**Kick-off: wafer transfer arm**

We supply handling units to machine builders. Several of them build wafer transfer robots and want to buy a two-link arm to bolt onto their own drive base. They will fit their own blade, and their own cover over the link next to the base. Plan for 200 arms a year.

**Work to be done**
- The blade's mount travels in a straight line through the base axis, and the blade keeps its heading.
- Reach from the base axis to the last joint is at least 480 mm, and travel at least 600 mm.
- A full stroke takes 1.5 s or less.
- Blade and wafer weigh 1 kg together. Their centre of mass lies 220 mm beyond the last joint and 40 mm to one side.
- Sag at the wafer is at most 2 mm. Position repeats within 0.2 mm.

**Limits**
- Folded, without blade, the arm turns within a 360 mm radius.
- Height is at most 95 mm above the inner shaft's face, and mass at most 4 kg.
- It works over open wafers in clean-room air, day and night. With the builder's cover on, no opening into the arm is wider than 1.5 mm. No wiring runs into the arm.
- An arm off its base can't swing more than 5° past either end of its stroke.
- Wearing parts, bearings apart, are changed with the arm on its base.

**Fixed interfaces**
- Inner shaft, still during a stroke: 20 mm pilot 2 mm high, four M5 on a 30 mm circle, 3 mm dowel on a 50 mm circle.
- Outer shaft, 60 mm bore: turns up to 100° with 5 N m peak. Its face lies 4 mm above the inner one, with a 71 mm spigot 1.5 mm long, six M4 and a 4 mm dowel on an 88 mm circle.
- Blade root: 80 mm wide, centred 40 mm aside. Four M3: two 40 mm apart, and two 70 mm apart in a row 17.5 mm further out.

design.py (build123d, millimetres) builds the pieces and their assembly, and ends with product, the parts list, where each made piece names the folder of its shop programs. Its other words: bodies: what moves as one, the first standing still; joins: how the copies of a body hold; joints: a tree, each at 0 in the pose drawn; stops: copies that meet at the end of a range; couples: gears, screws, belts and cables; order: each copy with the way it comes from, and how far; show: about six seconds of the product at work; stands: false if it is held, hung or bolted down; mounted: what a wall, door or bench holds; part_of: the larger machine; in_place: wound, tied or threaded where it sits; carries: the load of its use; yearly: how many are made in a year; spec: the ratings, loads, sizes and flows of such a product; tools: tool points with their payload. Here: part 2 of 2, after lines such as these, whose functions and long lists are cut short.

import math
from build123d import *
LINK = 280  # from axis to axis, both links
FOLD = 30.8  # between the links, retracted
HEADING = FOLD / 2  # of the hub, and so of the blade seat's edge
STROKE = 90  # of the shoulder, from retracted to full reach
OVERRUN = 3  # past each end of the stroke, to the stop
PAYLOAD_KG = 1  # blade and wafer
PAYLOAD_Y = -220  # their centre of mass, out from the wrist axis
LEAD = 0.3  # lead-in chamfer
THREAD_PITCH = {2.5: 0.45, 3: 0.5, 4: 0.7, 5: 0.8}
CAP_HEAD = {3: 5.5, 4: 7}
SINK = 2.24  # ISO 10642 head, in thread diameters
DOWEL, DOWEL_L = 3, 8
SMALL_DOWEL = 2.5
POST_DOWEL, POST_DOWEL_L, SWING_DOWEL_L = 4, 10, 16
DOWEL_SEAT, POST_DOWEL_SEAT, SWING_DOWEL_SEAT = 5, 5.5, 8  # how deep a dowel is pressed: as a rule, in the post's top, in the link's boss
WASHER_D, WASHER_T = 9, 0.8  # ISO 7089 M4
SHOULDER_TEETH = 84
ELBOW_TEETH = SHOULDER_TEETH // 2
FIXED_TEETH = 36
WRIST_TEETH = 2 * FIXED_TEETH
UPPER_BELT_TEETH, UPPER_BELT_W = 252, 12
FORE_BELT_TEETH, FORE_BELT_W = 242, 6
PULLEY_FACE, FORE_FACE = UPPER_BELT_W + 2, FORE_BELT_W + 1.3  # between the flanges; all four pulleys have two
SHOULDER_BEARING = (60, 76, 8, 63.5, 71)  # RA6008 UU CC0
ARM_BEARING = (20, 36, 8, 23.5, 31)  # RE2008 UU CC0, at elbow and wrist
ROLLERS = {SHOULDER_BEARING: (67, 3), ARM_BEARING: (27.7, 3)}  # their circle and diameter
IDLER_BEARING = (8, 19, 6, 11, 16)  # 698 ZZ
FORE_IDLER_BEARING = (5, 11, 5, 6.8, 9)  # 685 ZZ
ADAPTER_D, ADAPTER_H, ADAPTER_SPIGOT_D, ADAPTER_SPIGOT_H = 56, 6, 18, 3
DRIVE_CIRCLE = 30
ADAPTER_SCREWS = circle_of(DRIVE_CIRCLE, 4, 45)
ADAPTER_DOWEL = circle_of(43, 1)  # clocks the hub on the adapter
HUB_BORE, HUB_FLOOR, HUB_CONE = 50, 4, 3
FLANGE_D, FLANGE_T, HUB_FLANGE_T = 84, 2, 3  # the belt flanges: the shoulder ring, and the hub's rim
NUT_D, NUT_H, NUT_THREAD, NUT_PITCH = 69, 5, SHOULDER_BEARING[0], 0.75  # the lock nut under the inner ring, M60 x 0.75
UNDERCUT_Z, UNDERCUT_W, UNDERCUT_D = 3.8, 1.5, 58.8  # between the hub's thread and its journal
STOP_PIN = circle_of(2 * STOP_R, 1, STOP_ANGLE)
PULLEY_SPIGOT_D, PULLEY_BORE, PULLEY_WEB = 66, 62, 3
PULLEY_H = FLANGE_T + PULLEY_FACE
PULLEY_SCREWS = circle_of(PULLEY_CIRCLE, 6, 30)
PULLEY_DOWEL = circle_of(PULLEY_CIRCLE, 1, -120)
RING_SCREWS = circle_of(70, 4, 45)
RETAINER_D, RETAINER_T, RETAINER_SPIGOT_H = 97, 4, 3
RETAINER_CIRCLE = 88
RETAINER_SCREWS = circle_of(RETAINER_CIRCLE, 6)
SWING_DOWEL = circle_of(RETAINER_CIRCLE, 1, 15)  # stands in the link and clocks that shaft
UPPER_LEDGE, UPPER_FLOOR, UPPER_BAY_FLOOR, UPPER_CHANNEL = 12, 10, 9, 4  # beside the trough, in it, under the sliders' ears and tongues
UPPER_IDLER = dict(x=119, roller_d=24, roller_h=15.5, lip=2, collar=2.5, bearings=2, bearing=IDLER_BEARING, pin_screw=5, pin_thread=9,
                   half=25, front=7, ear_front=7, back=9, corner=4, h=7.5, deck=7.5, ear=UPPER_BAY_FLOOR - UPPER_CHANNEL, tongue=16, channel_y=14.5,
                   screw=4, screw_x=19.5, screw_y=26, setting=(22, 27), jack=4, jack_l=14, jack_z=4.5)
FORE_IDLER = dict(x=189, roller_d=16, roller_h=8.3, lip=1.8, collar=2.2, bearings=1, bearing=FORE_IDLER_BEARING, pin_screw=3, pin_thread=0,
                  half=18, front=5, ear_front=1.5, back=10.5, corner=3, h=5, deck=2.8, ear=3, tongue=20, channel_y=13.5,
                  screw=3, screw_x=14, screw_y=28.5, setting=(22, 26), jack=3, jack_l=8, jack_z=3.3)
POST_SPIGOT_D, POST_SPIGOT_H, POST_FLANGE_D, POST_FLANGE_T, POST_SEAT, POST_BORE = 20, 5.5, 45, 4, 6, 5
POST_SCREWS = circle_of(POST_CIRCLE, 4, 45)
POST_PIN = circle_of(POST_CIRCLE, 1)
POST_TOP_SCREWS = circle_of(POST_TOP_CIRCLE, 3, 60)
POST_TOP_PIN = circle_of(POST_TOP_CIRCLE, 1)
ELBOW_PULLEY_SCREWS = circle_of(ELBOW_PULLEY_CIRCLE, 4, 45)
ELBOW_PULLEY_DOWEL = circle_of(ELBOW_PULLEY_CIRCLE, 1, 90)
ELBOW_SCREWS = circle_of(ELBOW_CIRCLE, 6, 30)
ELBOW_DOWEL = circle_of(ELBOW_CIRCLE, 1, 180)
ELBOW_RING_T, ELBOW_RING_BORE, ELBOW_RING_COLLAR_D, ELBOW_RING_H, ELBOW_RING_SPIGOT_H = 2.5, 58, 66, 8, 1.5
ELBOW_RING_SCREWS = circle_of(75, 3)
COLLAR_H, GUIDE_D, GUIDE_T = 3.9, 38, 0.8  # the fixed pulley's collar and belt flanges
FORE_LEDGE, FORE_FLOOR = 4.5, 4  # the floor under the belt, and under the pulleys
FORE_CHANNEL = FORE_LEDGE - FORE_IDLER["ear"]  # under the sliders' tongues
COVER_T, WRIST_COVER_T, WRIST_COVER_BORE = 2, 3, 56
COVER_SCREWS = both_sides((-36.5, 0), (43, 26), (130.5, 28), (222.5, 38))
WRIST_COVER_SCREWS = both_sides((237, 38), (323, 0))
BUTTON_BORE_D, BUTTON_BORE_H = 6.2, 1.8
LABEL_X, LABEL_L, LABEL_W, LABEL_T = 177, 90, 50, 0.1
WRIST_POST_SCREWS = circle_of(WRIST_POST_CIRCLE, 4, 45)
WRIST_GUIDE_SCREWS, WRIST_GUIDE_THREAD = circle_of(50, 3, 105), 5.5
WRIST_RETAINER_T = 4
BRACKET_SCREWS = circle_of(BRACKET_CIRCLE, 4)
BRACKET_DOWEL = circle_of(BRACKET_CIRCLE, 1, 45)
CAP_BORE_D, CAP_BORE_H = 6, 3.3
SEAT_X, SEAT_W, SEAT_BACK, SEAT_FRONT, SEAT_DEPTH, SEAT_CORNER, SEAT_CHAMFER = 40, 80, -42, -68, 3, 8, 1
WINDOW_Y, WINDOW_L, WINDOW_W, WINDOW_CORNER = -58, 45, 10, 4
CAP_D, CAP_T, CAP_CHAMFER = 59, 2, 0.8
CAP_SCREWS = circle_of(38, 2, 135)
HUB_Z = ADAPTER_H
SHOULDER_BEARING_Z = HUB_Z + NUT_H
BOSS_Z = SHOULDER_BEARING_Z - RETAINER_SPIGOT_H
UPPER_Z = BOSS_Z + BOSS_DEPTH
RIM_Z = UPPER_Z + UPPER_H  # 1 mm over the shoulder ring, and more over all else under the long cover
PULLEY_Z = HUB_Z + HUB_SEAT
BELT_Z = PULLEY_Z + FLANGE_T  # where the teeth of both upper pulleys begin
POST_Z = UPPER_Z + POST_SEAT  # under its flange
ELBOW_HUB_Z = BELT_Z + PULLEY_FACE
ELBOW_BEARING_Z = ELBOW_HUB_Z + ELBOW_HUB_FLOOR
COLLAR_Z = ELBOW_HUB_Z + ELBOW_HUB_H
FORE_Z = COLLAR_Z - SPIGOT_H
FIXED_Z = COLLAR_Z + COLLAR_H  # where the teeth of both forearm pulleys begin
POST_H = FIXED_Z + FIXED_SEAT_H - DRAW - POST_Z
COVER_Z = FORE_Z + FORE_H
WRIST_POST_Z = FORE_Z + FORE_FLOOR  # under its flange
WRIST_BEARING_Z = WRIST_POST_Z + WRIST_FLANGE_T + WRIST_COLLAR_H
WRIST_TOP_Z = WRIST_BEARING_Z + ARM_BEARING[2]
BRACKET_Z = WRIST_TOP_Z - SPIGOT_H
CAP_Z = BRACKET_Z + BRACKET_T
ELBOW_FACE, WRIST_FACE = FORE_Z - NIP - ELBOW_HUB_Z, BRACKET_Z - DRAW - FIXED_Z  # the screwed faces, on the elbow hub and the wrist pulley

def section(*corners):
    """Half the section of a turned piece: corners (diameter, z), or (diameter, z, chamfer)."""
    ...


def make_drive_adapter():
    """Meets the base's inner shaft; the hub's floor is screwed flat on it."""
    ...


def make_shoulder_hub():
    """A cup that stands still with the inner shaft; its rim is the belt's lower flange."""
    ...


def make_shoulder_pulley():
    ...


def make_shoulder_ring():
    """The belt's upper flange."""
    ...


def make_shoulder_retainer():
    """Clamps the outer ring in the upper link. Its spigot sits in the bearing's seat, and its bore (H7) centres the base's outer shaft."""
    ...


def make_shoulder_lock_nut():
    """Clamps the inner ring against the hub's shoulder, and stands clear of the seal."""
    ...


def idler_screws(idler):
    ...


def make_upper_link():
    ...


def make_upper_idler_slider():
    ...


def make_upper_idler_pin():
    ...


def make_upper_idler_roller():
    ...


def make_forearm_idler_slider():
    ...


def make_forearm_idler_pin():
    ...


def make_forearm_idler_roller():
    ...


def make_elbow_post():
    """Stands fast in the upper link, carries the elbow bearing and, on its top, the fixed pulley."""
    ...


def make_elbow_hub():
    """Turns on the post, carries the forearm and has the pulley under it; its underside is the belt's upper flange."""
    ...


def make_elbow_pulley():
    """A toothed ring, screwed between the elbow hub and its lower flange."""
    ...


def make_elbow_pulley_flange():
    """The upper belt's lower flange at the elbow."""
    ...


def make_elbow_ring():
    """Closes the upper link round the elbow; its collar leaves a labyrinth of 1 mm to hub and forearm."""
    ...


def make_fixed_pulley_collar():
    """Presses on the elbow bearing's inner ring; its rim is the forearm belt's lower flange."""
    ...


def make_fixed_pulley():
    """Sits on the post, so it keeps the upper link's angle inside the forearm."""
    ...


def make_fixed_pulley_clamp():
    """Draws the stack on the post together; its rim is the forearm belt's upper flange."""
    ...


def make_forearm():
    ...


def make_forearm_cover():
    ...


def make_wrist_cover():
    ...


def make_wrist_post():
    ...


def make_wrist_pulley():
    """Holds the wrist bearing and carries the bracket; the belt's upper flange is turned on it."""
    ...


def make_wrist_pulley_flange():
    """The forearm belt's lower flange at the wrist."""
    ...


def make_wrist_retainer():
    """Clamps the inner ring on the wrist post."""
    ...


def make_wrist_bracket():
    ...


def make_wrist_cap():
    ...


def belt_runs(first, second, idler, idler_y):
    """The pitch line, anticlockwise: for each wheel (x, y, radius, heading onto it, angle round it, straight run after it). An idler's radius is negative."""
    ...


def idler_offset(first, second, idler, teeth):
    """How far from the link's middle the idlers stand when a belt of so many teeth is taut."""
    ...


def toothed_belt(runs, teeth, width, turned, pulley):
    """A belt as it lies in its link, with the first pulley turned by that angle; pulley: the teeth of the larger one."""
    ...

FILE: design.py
UPPER_IDLER_Y = idler_offset(SHOULDER_TEETH, ELBOW_TEETH, UPPER_IDLER, UPPER_BELT_TEETH)
FORE_IDLER_Y = idler_offset(FIXED_TEETH, WRIST_TEETH, FORE_IDLER, FORE_BELT_TEETH)


def make_upper_belt():
    return toothed_belt(belt_runs(SHOULDER_TEETH, ELBOW_TEETH, UPPER_IDLER, UPPER_IDLER_Y), UPPER_BELT_TEETH, UPPER_BELT_W, HEADING, SHOULDER_TEETH)


def make_forearm_belt():
    return toothed_belt(belt_runs(FIXED_TEETH, WRIST_TEETH, FORE_IDLER, FORE_IDLER_Y), FORE_BELT_TEETH, FORE_BELT_W, -FOLD, WRIST_TEETH)


# ================================================================ other bought parts
def make_label():
    with BuildPart() as label:
        with BuildSketch():
            RectangleRounded(LABEL_L, LABEL_W, 2)
        extrude(amount=LABEL_T)
    return label.part


def socket(m, top, depth):
    with BuildSketch(Plane.XY.offset(top)) as key:
        RegularPolygon(m / 2, 6, major_radius=False)
    extrude(key.sketch, amount=-depth, mode=Mode.SUBTRACT)


def make_cap_screw(m, length):
    """ISO 4762."""
    with BuildPart() as screw:
        revolve(section((0, -length), (m, -length, 0.12 * m), (m, 0), (CAP_HEAD[m], 0), (CAP_HEAD[m], m, 0.1 * m), (0, m)), axis=Axis.Z)
        socket({3: 2.5, 4: 3}[m], m, 0.55 * m)
    return screw.part


def make_countersunk_screw(m, length):
    """ISO 10642."""
    with BuildPart() as screw:
        revolve(section((0, -length), (m, -length, 0.1 * m), (m, (1 - SINK) * m / 2), (SINK * m, 0), (0, 0)), axis=Axis.Z)
        socket({2.5: 1.5, 3: 2, 4: 2.5}[m], 0, 0.44 * m)
    return screw.part


def make_button_screw(m, length):
    """ISO 7380."""
    head, height = 1.9 * m, 0.55 * m
    with BuildPart() as screw:
        with BuildSketch(Plane.XZ):
            with BuildLine():
                Polyline((0.4 * m, height), (0, height), (0, -length), (0.38 * m, -length), (m / 2, 0.12 * m - length), (m / 2, 0), (head / 2, 0), (head / 2, 0.15 * height))
                RadiusArc((0.4 * m, height), (head / 2, 0.15 * height), 1.2 * m)
            make_face()
        revolve(axis=Axis.Z)
        socket({3: 2, 5: 3}[m], height, 0.6 * height)
    return screw.part


def make_flanged_screw(m, length):
    """ISO 7380-2."""
    with BuildPart() as screw:
        add(make_button_screw(m, length))
        Cylinder(1.15 * m, 0.2 * m, align=(Align.CENTER, Align.CENTER, Align.MIN))
    return screw.part


def make_set_screw(m, length):
    """ISO 4026."""
    with BuildPart() as screw:
        revolve(section((0, -length), (m, -length, 0.12 * m), (m, 0), (0, 0)), axis=Axis.Z)
        socket(m / 2, 0, 0.39 * length)
    return screw.part


def make_washer():
    with BuildPart() as washer:
        revolve(section((4.3, 0), (WASHER_D, 0), (WASHER_D, WASHER_T), (4.3, WASHER_T)), axis=Axis.Z)
    return washer.part


def make_dowel(d, length):
    """ISO 2338."""
    with BuildPart() as dowel:
        revolve(section((0, 0), (d, 0, 0.1 * d), (d, length, 0.1 * d), (0, length)), axis=Axis.Z)
    return dowel.part


def inner_land(bearing):
    return bearing[0] + 0.32 * (bearing[1] - bearing[0])


def make_inner_ring(bearing):
    bore, _, width, _, _ = bearing
    with BuildPart() as ring:
        revolve(section((bore, 0, LEAD), (inner_land(bearing), 0), (inner_land(bearing), width), (bore, width, LEAD)), axis=Axis.Z)
    return ring.part


def make_outer_ring(bearing):
    """With its balls and both shields."""
    _, outer, width, _, land = bearing
    gap, shield = inner_land(bearing) + 0.3, 0.2
    with BuildPart() as ring:
        revolve(section((gap, shield), (land, shield), (land, 0), (outer, 0, LEAD), (outer, width, LEAD), (land, width), (land, width - shield),
                        (gap, width - shield)), axis=Axis.Z)
    return ring.part


def make_crossed_inner_ring(bearing):
    (bore, _, width, _, _), (circle, roller_d) = bearing, ROLLERS[bearing]
    land, low, high = circle - 0.5, width / 2 - 0.7 * roller_d, width / 2 + 0.7 * roller_d
    with BuildPart() as ring:
        revolve(section((bore, 0, 0.4), (land, 0), (land, low), (circle, low), (circle + high - low, width / 2), (circle, high), (land, high),
                        (land, width), (bore, width, 0.4)), axis=Axis.Z)
    return ring.part


def make_crossed_outer_ring(bearing):
    """With both seals."""
    (_, outer, width, _, _), (circle, roller_d) = bearing, ROLLERS[bearing]
    land, lip, low, high = circle + 0.5, circle - 0.4, width / 2 - 0.7 * roller_d, width / 2 + 0.7 * roller_d
    with BuildPart() as ring:
        revolve(section((land, 0), (outer, 0, 0.4), (outer, width, 0.4), (land, width), (land, width - 0.2), (lip, width - 0.2), (lip, width - 1), (land, width - 1),
                        (land, high), (land + high - low, width / 2), (land, low), (land, 1), (lip, 1), (lip, 0.2), (land, 0.2)), axis=Axis.Z)
    return ring.part


# ================================================================ assembly
HUB = Rot(0, 0, HEADING)
UPPER = Rot(0, 0, 180)
POST = UPPER * Pos(LINK, 0)
FORE = Pos(-LINK, 0) * Rot(0, 0, FOLD)
WRIST = FORE * Pos(LINK, 0)
HAND = WRIST * Rot(0, 0, -HEADING)
FLIP = Rot(180, 0, 0)
UPPER_IDLERS = [UPPER * Pos(UPPER_IDLER["x"], side * UPPER_IDLER_Y, UPPER_Z + UPPER_CHANNEL) * Rot(0, 0, 90 - 90 * side) for side in (1, -1)]
FORE_IDLERS = [FORE * Pos(FORE_IDLER["x"], side * FORE_IDLER_Y, FORE_Z + FORE_CHANNEL) * Rot(0, 0, 90 - 90 * side) for side in (1, -1)]


def at(frame, z, places=((0, 0),)):
    return [frame * Pos(x, y, z) for x, y in places]


def up(z):
    return Pos(0, 0, z)


def stack(idler, count):
    """The place of an idler's bearing that has so many others under it."""
    return up(idler["deck"] + idler["collar"] + count * idler["bearing"][2])


def jack(idler):
    return Pos(0, idler["back"] + idler["jack_l"], idler["jack_z"]) * Rot(-90, 0, 0)


if __name__ == "__main__":
    m3x6, m3x8, m4x12 = make_cap_screw(3, 6), make_cap_screw(3, 8), make_cap_screw(4, 12)
    sunk = {size: make_countersunk_screw(*size) for size in ((2.5, 6), (2.5, 8), (2.5, 20), (3, 8), (3, 10), (4, 10))}
    button3, button5, flanged3 = make_button_screw(3, 8), make_button_screw(5, 8), make_flanged_screw(3, 8)
    dowel, washer = make_dowel(DOWEL, DOWEL_L), make_washer()
    inner = {b: make_crossed_inner_ring(b) for b in ROLLERS} | {b: make_inner_ring(b) for b in (IDLER_BEARING, FORE_IDLER_BEARING)}
    outer = {b: make_crossed_outer_ring(b) for b in ROLLERS} | {b: make_outer_ring(b) for b in (IDLER_BEARING, FORE_IDLER_BEARING)}
    upper_slider, upper_pin, upper_roller = make_upper_idler_slider(), make_upper_idler_pin(), make_upper_idler_roller()
    fore_slider, fore_pin, fore_roller = make_forearm_idler_slider(), make_forearm_idler_pin(), make_forearm_idler_roller()
    upper_jack, fore_jack = [make_set_screw(idler["jack"], idler["jack_l"]) for idler in (UPPER_IDLER, FORE_IDLER)]
    upper_slider_top, fore_slider_top = UPPER_Z + UPPER_CHANNEL + UPPER_IDLER["h"], FORE_Z + FORE_CHANNEL + FORE_IDLER["h"]

    assembly = Compound(children=[
        HUB * make_drive_adapter(),  # Drive adapter-1
        HUB * up(HUB_Z) * make_shoulder_hub(),  # Shoulder hub-1
        *[p * m3x8 for p in at(HUB, HUB_Z + HUB_FLOOR, ADAPTER_SCREWS)],  # Adapter screw
        *[p * dowel for p in at(HUB, ADAPTER_H + ADAPTER_SPIGOT_H - DOWEL_L, ADAPTER_DOWEL)],  # Adapter dowel
        *[p * dowel for p in at(HUB, BELT_Z - DOWEL_L, STOP_PIN)],  # Stop pin
        HUB * up(HUB_Z) * make_shoulder_lock_nut(),  # Shoulder lock nut-1
        up(SHOULDER_BEARING_Z) * inner[SHOULDER_BEARING],  # Shoulder bearing inner ring-1
        up(SHOULDER_BEARING_Z) * outer[SHOULDER_BEARING],  # Shoulder bearing outer ring-1
        HUB * up(PULLEY_Z) * make_shoulder_pulley(),  # Shoulder pulley-1
        *[p * dowel for p in at(HUB, PULLEY_Z - DOWEL_SEAT, PULLEY_DOWEL)],  # Hub dowel
        *[p * m3x8 for p in at(HUB, PULLEY_Z + PULLEY_WEB, PULLEY_SCREWS)],  # Pulley screw
        HUB * up(PULLEY_Z + PULLEY_H) * make_shoulder_ring(),  # Shoulder ring-1
        *[p * sunk[2.5, 8] for p in at(HUB, PULLEY_Z + PULLEY_H + FLANGE_T, RING_SCREWS)],  # Shoulder ring screw

        UPPER * up(UPPER_Z) * make_upper_link(),  # Upper link-1
        UPPER * up(BOSS_Z - RETAINER_T) * make_shoulder_retainer(),  # Shoulder retainer-1
        *[p * FLIP * sunk[3, 10] for p in at(UPPER, BOSS_Z - RETAINER_T, RETAINER_SCREWS)],  # Retainer screw
        *[p * make_dowel(POST_DOWEL, SWING_DOWEL_L) for p in at(UPPER, BOSS_Z + SWING_DOWEL_SEAT - SWING_DOWEL_L, SWING_DOWEL)],  # Swing dowel
        UPPER * up(BELT_Z + (PULLEY_FACE - UPPER_BELT_W) / 2) * make_upper_belt(),  # Upper belt-1
        *[p * upper_slider for p in UPPER_IDLERS],  # Upper idler slider
        *[p * up(UPPER_IDLER["deck"]) * upper_pin for p in UPPER_IDLERS],  # Upper idler pin
        *[p * stack(UPPER_IDLER, k) * inner[IDLER_BEARING] for p in UPPER_IDLERS for k in (0, 1)],  # Upper idler inner ring
        *[p * stack(UPPER_IDLER, k) * outer[IDLER_BEARING] for p in UPPER_IDLERS for k in (0, 1)],  # Upper idler outer ring
        *[p * stack(UPPER_IDLER, 2) * up(UPPER_IDLER["lip"]) * FLIP * upper_roller for p in UPPER_IDLERS],  # Upper idler roller
        *[p * stack(UPPER_IDLER, 2) * button5 for p in UPPER_IDLERS],  # Upper pin screw
        *[p * washer for p in at(UPPER, upper_slider_top, idler_screws(UPPER_IDLER))],  # Slider washer
        *[p * m4x12 for p in at(UPPER, upper_slider_top + WASHER_T, idler_screws(UPPER_IDLER))],  # Upper slider screw
        *[p * jack(UPPER_IDLER) * upper_jack for p in UPPER_IDLERS],  # Upper jack screw

        POST * up(POST_Z) * make_elbow_post(),  # Elbow post-1
        *[p * make_dowel(POST_DOWEL, POST_DOWEL_L) for p in at(POST, POST_Z + POST_FLANGE_T - POST_DOWEL_L, POST_PIN)],  # Post dowel
        *[p * sunk[4, 10] for p in at(POST, POST_Z + POST_FLANGE_T, POST_SCREWS)],  # Post screw
        POST * up(ELBOW_BEARING_Z) * inner[ARM_BEARING],  # Elbow bearing inner ring-1
        FORE * up(ELBOW_BEARING_Z) * outer[ARM_BEARING],  # Elbow bearing outer ring-1
        FORE * up(ELBOW_HUB_Z) * make_elbow_hub(),  # Elbow hub-1
        FORE * up(BELT_Z) * make_elbow_pulley(),  # Elbow pulley-1
        *[p * make_dowel(SMALL_DOWEL, DOWEL_L) for p in at(FORE, ELBOW_HUB_Z - DOWEL_SEAT, ELBOW_PULLEY_DOWEL)],  # Elbow pulley dowel
        FORE * up(BELT_Z) * make_elbow_pulley_flange(),  # Elbow pulley flange-1
        *[p * FLIP * sunk[2.5, 20] for p in at(FORE, BELT_Z - FLANGE_T, ELBOW_PULLEY_SCREWS)],  # Elbow pulley screw
        POST * up(RIM_Z) * make_elbow_ring(),  # Elbow ring-1
        *[p * sunk[2.5, 8] for p in at(POST, RIM_Z + ELBOW_RING_T, ELBOW_RING_SCREWS)],  # Elbow ring screw
        POST * up(COLLAR_Z) * make_fixed_pulley_collar(),  # Fixed pulley collar-1
        *[p * dowel for p in at(POST, POST_Z + POST_H - POST_DOWEL_SEAT, POST_TOP_PIN)],  # Fixed pulley dowel
        POST * up(FIXED_Z) * make_fixed_pulley(),  # Fixed pulley-1
        POST * up(FIXED_Z + FORE_FACE) * make_fixed_pulley_clamp(),  # Fixed pulley clamp-1
        *[p * sunk[3, 10] for p in at(POST, FIXED_Z + FORE_FACE + GUIDE_T, POST_TOP_SCREWS)],  # Clamp screw

        FORE * up(FORE_Z) * make_forearm(),  # Forearm-1
        *[p * dowel for p in at(FORE, ELBOW_HUB_Z + ELBOW_FACE - DOWEL_SEAT, ELBOW_DOWEL)],  # Elbow dowel
        *[p * sunk[3, 10] for p in at(FORE, FORE_Z + FORE_FLOOR, ELBOW_SCREWS)],  # Elbow screw
        FORE * up(FIXED_Z + (FORE_FACE - FORE_BELT_W) / 2) * make_forearm_belt(),  # Forearm belt-1
        *[p * fore_slider for p in FORE_IDLERS],  # Forearm idler slider
        *[p * up(FORE_IDLER["deck"]) * fore_pin for p in FORE_IDLERS],  # Forearm idler pin
        *[p * stack(FORE_IDLER, 0) * inner[FORE_IDLER_BEARING] for p in FORE_IDLERS],  # Forearm idler inner ring
        *[p * stack(FORE_IDLER, 0) * outer[FORE_IDLER_BEARING] for p in FORE_IDLERS],  # Forearm idler outer ring
        *[p * stack(FORE_IDLER, 1) * up(FORE_IDLER["lip"]) * FLIP * fore_roller for p in FORE_IDLERS],  # Forearm idler roller
        *[p * stack(FORE_IDLER, 1) * flanged3 for p in FORE_IDLERS],  # Forearm pin screw
        *[p * m3x6 for p in at(FORE, fore_slider_top, idler_screws(FORE_IDLER))],  # Forearm slider screw
        *[p * jack(FORE_IDLER) * fore_jack for p in FORE_IDLERS],  # Forearm jack screw
        FORE * up(COVER_Z) * make_forearm_cover(),  # Forearm cover-1
        *[p * sunk[2.5, 8] for p in at(FORE, COVER_Z + COVER_T, COVER_SCREWS)],  # Cover screw
        FORE * Pos(LABEL_X, 0, COVER_Z + COVER_T) * make_label(),  # Label-1
        FORE * up(COVER_Z) * make_wrist_cover(),  # Wrist cover-1
        *[p * button3 for p in at(FORE, COVER_Z + WRIST_COVER_T - BUTTON_BORE_H, WRIST_COVER_SCREWS)],  # Wrist cover screw

        WRIST * up(WRIST_POST_Z) * make_wrist_post(),  # Wrist post-1
        *[p * FLIP * sunk[3, 8] for p in at(WRIST, FORE_Z, WRIST_POST_SCREWS)],  # Wrist post screw
        WRIST * up(WRIST_BEARING_Z) * inner[ARM_BEARING],  # Wrist bearing inner ring-1
        HAND * up(WRIST_BEARING_Z) * outer[ARM_BEARING],  # Wrist bearing outer ring-1
        WRIST * up(WRIST_TOP_Z) * make_wrist_retainer(),  # Wrist retainer-1
        WRIST * up(WRIST_TOP_Z + WRIST_RETAINER_T) * sunk[4, 10],  # Wrist retainer screw-1
        HAND * up(FIXED_Z) * make_wrist_pulley(),  # Wrist pulley-1
        HAND * up(FIXED_Z) * make_wrist_pulley_flange(),  # Wrist pulley flange-1
        *[p * FLIP * sunk[2.5, 6] for p in at(HAND, FIXED_Z - GUIDE_T, WRIST_GUIDE_SCREWS)],  # Wrist flange screw
        *[p * dowel for p in at(HAND, FIXED_Z + WRIST_FACE - DOWEL_SEAT, BRACKET_DOWEL)],  # Wrist dowel
        HAND * up(BRACKET_Z) * make_wrist_bracket(),  # Wrist bracket-1
        *[p * m3x8 for p in at(HAND, CAP_Z - CAP_BORE_H, BRACKET_SCREWS)],  # Bracket screw
        HAND * up(CAP_Z) * make_wrist_cap(),  # Wrist cap-1
        *[p * sunk[2.5, 6] for p in at(HAND, CAP_Z + CAP_T, CAP_SCREWS)],  # Cap screw
    ])


# ================================================================ product
def made(name, material, finish, **more):
    return {name: {"folder": name.lower().replace(" ", "_"), "material": material, "finish": finish, **more}}


def nut_thread(male, length):
    return [{"male": male, "d": NUT_THREAD, "pitch": NUT_PITCH, "from": [0, 0, 0], "to": [0, 0, length]}]


def bought(what, *names, finish="stainless steel", **more):
    return {name: {"bought": what, "finish": finish, **more} for name in names}


def copies(name, count):
    return [f"{name}-{k + 1}" for k in range(count)]


def point(frame, z, x=0, y=0):
    return [round(v, 3) for v in (frame * Pos(x, y, z)).position]


def put(*names, way=(0, 0, 1), travel=40):
    return {"put": list(names), "from": [round(v, 4) for v in way], "travel": travel}


def bearing(name, k):
    return f"{name} inner ring-{k}", f"{name} outer ring-{k}"


def crossed_roller(joint, what, inner_grams, outer_grams):
    return {f"{joint} bearing {ring} ring": {"bought": f"crossed roller bearing {what}, sealed, preloaded",
                                             "material": "bearing steel", "finish": "ground steel", "grams": grams}
            for ring, grams in (("inner", inner_grams), ("outer", outer_grams))}


def outward(frame):
    return (frame * Pos(0, 1)).position - frame.position


def idler_steps(link, k, rings):
    """One idler is built aside: its bearings into the roller, and the roller onto the pin."""
    return [{"group": f"{link} roller {k}", "steps": [{"put": [f"{link} idler roller-{k}"]}, *[put(*bearing(f"{link} idler", n), way=BELOW) for n in rings]]},
            {"group": f"{link} idler {k}", "steps": [{"put": [f"{link} idler slider-{k}"]}, put(f"{link} idler pin-{k}"), put(f"@{link} roller {k}"), put(f"{link} pin screw-{k}")]},
            put(f"@{link} idler {k}")]


def dowelled(piece, *dowels):
    """Dowels are pressed into the bare piece, never through a bearing."""
    return {"group": piece, "steps": [{"put": [f"{piece}-1"]}, put(*dowels)]}


BELOW = (0, 0, -1)
ALLOY, SHEET, STAINLESS = "aluminium 6061-T6", "aluminium 5052-H32", "stainless steel 303"
BRIGHT, SATIN, MATT = "aluminium", "anodised aluminium", "#8e918c anodised aluminium"

product = {
    "name": "Wafer transfer arm",
    "yearly": 200,
    "part_of": "wafer transfer robot",  # its base has the motors, encoders and wiring, and works the arm by two coaxial shafts
    "stands": False,
    "mounted": ["Drive adapter-1"],
    "pieces": {
        **made("Drive adapter", STAINLESS, "#a39a80 stainless steel"),
        **made("Shoulder hub", "steel C45", "#a39a80 nickel", threads=nut_thread(True, UNDERCUT_Z)),
        **made("Shoulder pulley", ALLOY, BRIGHT),
        **made("Shoulder ring", ALLOY, BRIGHT),
        **made("Shoulder retainer", ALLOY, BRIGHT),
        **made("Shoulder lock nut", STAINLESS, "stainless steel", threads=nut_thread(False, NUT_H)),
        **made("Upper link", ALLOY, BRIGHT),
        **made("Upper idler slider", ALLOY, BRIGHT),
        **made("Upper idler pin", STAINLESS, "stainless steel"),
        **made("Upper idler roller", STAINLESS, "stainless steel"),
        **made("Elbow post", STAINLESS, "stainless steel"),
        **made("Elbow hub", ALLOY, BRIGHT),
        **made("Elbow pulley", ALLOY, BRIGHT),
        **made("Elbow pulley flange", ALLOY, BRIGHT),
        **made("Elbow ring", ALLOY, BRIGHT),
        **made("Fixed pulley collar", STAINLESS, "stainless steel"),
        **made("Fixed pulley", ALLOY, BRIGHT),
        **made("Fixed pulley clamp", STAINLESS, "stainless steel"),
        **made("Forearm", ALLOY, BRIGHT),
        **made("Forearm idler slider", ALLOY, BRIGHT),
        **made("Forearm idler pin", STAINLESS, "stainless steel"),
        **made("Forearm idler roller", STAINLESS, "stainless steel"),
        **made("Forearm cover", SHEET, SATIN),
        **made("Wrist cover", SHEET, MATT),
        **made("Wrist post", STAINLESS, "stainless steel"),
        **made("Wrist pulley", ALLOY, BRIGHT),
        **made("Wrist pulley flange", ALLOY, BRIGHT),
        **made("Wrist retainer", STAINLESS, "stainless steel"),
        **made("Wrist bracket", ALLOY, MATT),
        **made("Wrist cap", ALLOY, MATT),
        **bought("timing belt round-tooth 3 mm, 12 wide, endless, 756 long, 252 teeth, 3GT profile", "Upper belt",
                 finish="black rubber", material="rubber", grams=20, flexible=True),
        **bought("timing belt round-tooth 3 mm, 6 wide, endless, 726 long, 242 teeth, 3GT profile", "Forearm belt",
                 finish="black rubber", material="rubber", grams=10, flexible=True),
        **crossed_roller("Shoulder", "60 x 76 x 8, split outer ring, 8.68 kN", 40, 50),
        **crossed_roller("Elbow", "20 x 36 x 8, split inner ring, 3.1 kN", 16.4, 23.6),
        **crossed_roller("Wrist", "20 x 36 x 8, split inner ring, 3.1 kN", 16.4, 23.6),
        **bought("BEARING 698", "Upper idler inner ring", "Upper idler outer ring"),
        **bought("BEARING 685", "Forearm idler inner ring", "Forearm idler outer ring"),
        **bought("ISO4762 M3x6", "Forearm slider screw"),
        **bought("ISO4762 M3x8", "Adapter screw", "Pulley screw", "Bracket screw"),
        **bought("ISO4762 M4x12", "Upper slider screw"),
        **bought("ISO10642 M2.5x6", "Cap screw", "Wrist flange screw"),
        **bought("ISO10642 M2.5x8", "Shoulder ring screw", "Elbow ring screw", "Cover screw"),
        **bought("ISO10642 M2.5x20", "Elbow pulley screw"),
        **bought("ISO10642 M3x8", "Wrist post screw"),
        **bought("ISO10642 M3x10", "Retainer screw", "Clamp screw", "Elbow screw"),
        **bought("ISO10642 M4x10", "Post screw", "Wrist retainer screw"),
        **bought("flanged button head screw ISO 7380-2, M3 x 8", "Forearm pin screw", material="stainless steel", grams=0.7,
                 threads=[{"male": True, "d": 3, "pitch": THREAD_PITCH[3], "from": [0, 0, 0], "to": [0, 0, -8]}]),
        **bought("ISO7380 M3x8", "Wrist cover screw"),
        **bought("ISO7380 M5x8", "Upper pin screw"),
        **bought("ISO4026 M3x8", "Forearm jack screw"),
        **bought("ISO4026 M4x14", "Upper jack screw"),
        **bought("ISO7089 M4", "Slider washer"),
        **bought("ISO2338 2.5x8", "Elbow pulley dowel"),
        **bought("ISO2338 3x8", "Adapter dowel", "Stop pin", "Hub dowel", "Elbow dowel", "Fixed pulley dowel", "Wrist dowel"),
        **bought("ISO2338 4x10", "Post dowel"),
        **bought("ISO2338 4x16", "Swing dowel"),
        **bought("self-adhesive polyester label 90 x 50, blank", "Label", finish="white plastic", material="PET", grams=0.6),
    },
    "bodies": {
        "hub": ["Drive adapter-1", "Shoulder hub-1", "Shoulder pulley-1", "Shoulder ring-1"],
        "upper link": ["Upper link-1", "Shoulder retainer-1", *copies("Retainer screw", 6), "Swing dowel-1", "Shoulder bearing outer ring-1",
                       "Upper belt-1", *copies("Upper idler slider", 2), *copies("Upper idler pin", 2), *copies("Upper idler inner ring", 4),
                       *copies("Upper pin screw", 2), *copies("Slider washer", 4), *copies("Upper slider screw", 4), *copies("Upper jack screw", 2),
                       "Elbow post-1", "Post dowel-1", *copies("Post screw", 4), "Elbow bearing inner ring-1",
                       "Elbow ring-1", *copies("Elbow ring screw", 3), "Fixed pulley collar-1", "Fixed pulley dowel-1", "Fixed pulley-1",
                       "Fixed pulley clamp-1", *copies("Clamp screw", 3)],
        "forearm": ["Forearm-1", "Elbow hub-1", "Elbow bearing outer ring-1", "Elbow dowel-1", *copies("Elbow screw", 6),
                    "Elbow pulley-1", "Elbow pulley dowel-1", "Elbow pulley flange-1", *copies("Elbow pulley screw", 4),
                    "Forearm belt-1", *copies("Forearm idler slider", 2), *copies("Forearm idler pin", 2), *copies("Forearm idler inner ring", 2),
                    *copies("Forearm pin screw", 2), *copies("Forearm slider screw", 4), *copies("Forearm jack screw", 2), "Forearm cover-1",
                    *copies("Cover screw", 7), "Label-1", "Wrist cover-1", *copies("Wrist cover screw", 3), "Wrist post-1", *copies("Wrist post screw", 4),
                    "Wrist bearing inner ring-1", "Wrist retainer-1", "Wrist retainer screw-1"],
        "hand": ["Wrist bracket-1", "Wrist pulley-1", "Wrist pulley flange-1", *copies("Wrist flange screw", 3), "Wrist bearing outer ring-1", "Wrist dowel-1",
                 *copies("Bracket screw", 4), "Wrist cap-1", *copies("Cap screw", 2)],
        **{f"upper roller {k}": [f"Upper idler roller-{k}", f"Upper idler outer ring-{2 * k - 1}", f"Upper idler outer ring-{2 * k}"] for k in (1, 2)},
        **{f"forearm roller {k}": [f"Forearm idler roller-{k}", f"Forearm idler outer ring-{k}"] for k in (1, 2)},
    },
    "joins": [
        ["Adapter dowel-1", "Drive adapter-1", "press"],
        ["Hub dowel-1", "Shoulder hub-1", "press"],
        ["Stop pin-1", "Shoulder hub-1", "press"],
        ["Swing dowel-1", "Upper link-1", "press"],
        ["Post dowel-1", "Upper link-1", "press"],
        ["Elbow pulley dowel-1", "Elbow pulley-1", "press"],
        ["Elbow dowel-1", "Elbow hub-1", "press"],
        ["Fixed pulley dowel-1", "Elbow post-1", "press"],
        ["Wrist dowel-1", "Wrist pulley-1", "press"],
        *[[f"{link} idler pin-{k}", f"{link} idler slider-{k}", "press"] for link in ("Upper", "Forearm") for k in (1, 2)],
        *[[f"Upper idler outer ring-{k}", f"Upper idler roller-{(k + 1) // 2}", "press"] for k in (1, 2, 3, 4)],
        *[[f"Forearm idler outer ring-{k}", f"Forearm idler roller-{k}", "press"] for k in (1, 2)],
        ["Label-1", "Forearm cover-1", "glue"],
    ],
    # The base's servo holds the shoulder and keeps it to its stroke; the stop pin keeps a loose arm from going straight or folding through.
    # Elbow and wrist follow it through the belts, by twice and once that range. The base's turn and lift of the whole arm are left out
    "joints": [
        {"name": "shoulder", "type": "hinge", "on": "hub", "moves": "upper link", "at": point(HUB, UPPER_Z), "axis": [0, 0, 1], "range": [-OVERRUN, STROKE + OVERRUN]},
        {"name": "elbow", "type": "hinge", "on": "upper link", "moves": "forearm", "at": point(FORE, FORE_Z), "axis": [0, 0, 1]},
        {"name": "wrist", "type": "hinge", "on": "forearm", "moves": "hand", "at": point(HAND, BRACKET_Z), "axis": [0, 0, 1]},
        *[{"name": f"upper idler {k}", "type": "hinge", "on": "upper link", "moves": f"upper roller {k}", "at": point(frame, UPPER_IDLER["roller_h"]), "axis": [0, 0, 1]}
          for k, frame in enumerate(UPPER_IDLERS, 1)],
        *[{"name": f"forearm idler {k}", "type": "hinge", "on": "forearm", "moves": f"forearm roller {k}", "at": point(frame, FORE_IDLER["roller_h"]), "axis": [0, 0, 1]}
          for k, frame in enumerate(FORE_IDLERS, 1)],
    ],
    "stops": [{"joint": "shoulder", "at": end, "between": ["Stop pin-1", "Upper link-1"]} for end in (-OVERRUN, STROKE + OVERRUN)],
    # Each driving pulley is fast on the body before its joint, so against the link that carries the belt it turns backward.
    "couples": [
        {"follows": "elbow", "drive": "shoulder", "ratio": -SHOULDER_TEETH / ELBOW_TEETH, "between": ["Elbow pulley-1", "Shoulder pulley-1"], "belt": "Upper belt-1"},
        {"follows": "wrist", "drive": "elbow", "ratio": -FIXED_TEETH / WRIST_TEETH, "between": ["Wrist pulley-1", "Fixed pulley-1"], "belt": "Forearm belt-1"},
        *[{"follows": f"upper idler {k}", "drive": "shoulder", "between": [f"Upper idler roller-{k}", "Shoulder pulley-1"], "belt": "Upper belt-1"} for k in (1, 2)],
        *[{"follows": f"forearm idler {k}", "drive": "elbow", "between": [f"Forearm idler roller-{k}", "Fixed pulley-1"], "belt": "Forearm belt-1"} for k in (1, 2)],
    ],
    "tools": [{"on": "Wrist bracket-1", "at": point(HAND, CAP_Z - SEAT_DEPTH, SEAT_X, WINDOW_Y), "payload_kg": PAYLOAD_KG}],  # the blade's seat
    "carries": [{"on": ["Wrist bracket-1"], "newtons": 10 * PAYLOAD_KG}],

    # The upper belt circles the elbow, so the forearm comes off its dowel to change it; the forearm's belt needs covers, bracket and clamp off.
    # Each belt goes over its driven pulley's flange first, then down onto the driving pulley before that gets its upper flange.
    # The endless belts are looped over their pulleys, not wound, and the lock nut and every screw get a low-outgassing thread locker
    "order": [
        {"put": ["Upper link-1"]},
        put("Post dowel-1"),
        put("Swing dowel-1", way=BELOW),
        put(*bearing("Shoulder bearing", 1), way=BELOW),
        put("Shoulder retainer-1", way=BELOW),
        put(*copies("Retainer screw", 6), way=BELOW),
        dowelled("Shoulder hub", "Hub dowel-1", "Stop pin-1"),
        put("@Shoulder hub", travel=60),
        put("Shoulder lock nut-1", way=BELOW),
        dowelled("Drive adapter", "Adapter dowel-1"),
        put("@Drive adapter", way=BELOW),
        put(*copies("Adapter screw", 4), travel=60),
        put("Shoulder pulley-1"),
        put(*copies("Pulley screw", 6)),
        dowelled("Elbow post", "Fixed pulley dowel-1"),
        put("@Elbow post"),
        put(*copies("Post screw", 4), travel=60),
        dowelled("Elbow pulley", "Elbow pulley dowel-1"),
        {"group": "elbow stack", "steps": [{"put": ["Elbow hub-1"]}, put("Elbow dowel-1"), put("@Elbow pulley", way=BELOW), put("Elbow pulley flange-1", way=BELOW),
                                           put(*copies("Elbow pulley screw", 4), way=BELOW), put(*bearing("Elbow bearing", 1))]},
        put("@elbow stack", travel=60),
        *idler_steps("Upper", 1, (2, 1)),
        *idler_steps("Upper", 2, (4, 3)),
        {"put": ["Upper belt-1"], "in_place": "wound"},
        put("Shoulder ring-1"),
        put(*copies("Shoulder ring screw", 4)),
        *[put(f"Upper jack screw-{k}", way=outward(frame)) for k, frame in enumerate(UPPER_IDLERS, 1)],
        put(*copies("Slider washer", 4)),
        put(*copies("Upper slider screw", 4)),
        put("Elbow ring-1"),
        put(*copies("Elbow ring screw", 3)),
        {"group": "forearm tray", "steps": [{"put": ["Forearm-1"]}, put("Wrist post-1"), put(*copies("Wrist post screw", 4), way=BELOW)]},
        put("@forearm tray"),
        put(*copies("Elbow screw", 6)),
        put("Fixed pulley collar-1"),
        put("Fixed pulley-1"),
        {"group": "wrist stack", "steps": [{"put": ["Wrist pulley-1"]}, put("Wrist dowel-1"), put("Wrist pulley flange-1", way=BELOW),
                                           put(*copies("Wrist flange screw", 3), way=BELOW), put(*bearing("Wrist bearing", 1))]},
        put("@wrist stack"),
        put("Wrist retainer-1"),
        put("Wrist retainer screw-1"),
        *idler_steps("Forearm", 1, (1,)),
        *idler_steps("Forearm", 2, (2,)),
        {"put": ["Forearm belt-1"], "in_place": "wound"},
        put("Fixed pulley clamp-1"),
        put(*copies("Clamp screw", 3)),
        *[put(f"Forearm jack screw-{k}", way=outward(frame)) for k, frame in enumerate(FORE_IDLERS, 1)],
        put(*copies("Forearm slider screw", 4)),
        put("Forearm cover-1", "Wrist cover-1"),
        put(*copies("Cover screw", 7), *copies("Wrist cover screw", 3)),
        put("Wrist bracket-1"),
        put(*copies("Bracket screw", 4)),
        put("Wrist cap-1"),
        put(*copies("Cap screw", 2), "Label-1"),
    ],
    "show": [
        {"move": {"shoulder": STROKE}, "seconds": 2},
        {"move": {"shoulder": 0}, "seconds": 2},
        {"move": {"shoulder": 2 * STROKE / 3}, "seconds": 1.2},
        {"move": {"shoulder": 0}, "seconds": 1.2},
    ],
    "spec": {
        "grams": 3000,
        "mates": [["Drive adapter-1", f"PCD {DRIVE_CIRCLE}"], ["Shoulder retainer-1", f"PCD {RETAINER_CIRCLE}"]],
        "loads": [
            {"on": "Wrist bracket-1", "newtons": 10 * PAYLOAD_KG, "way": list(BELOW), "at": point(HAND, CAP_Z, SEAT_X, PAYLOAD_Y)},
            *[{"joint": joint, "newton_metres": peak} for joint, peak in (("shoulder", 5), ("elbow", 2.5), ("wrist", 1))],
        ],
    },
}
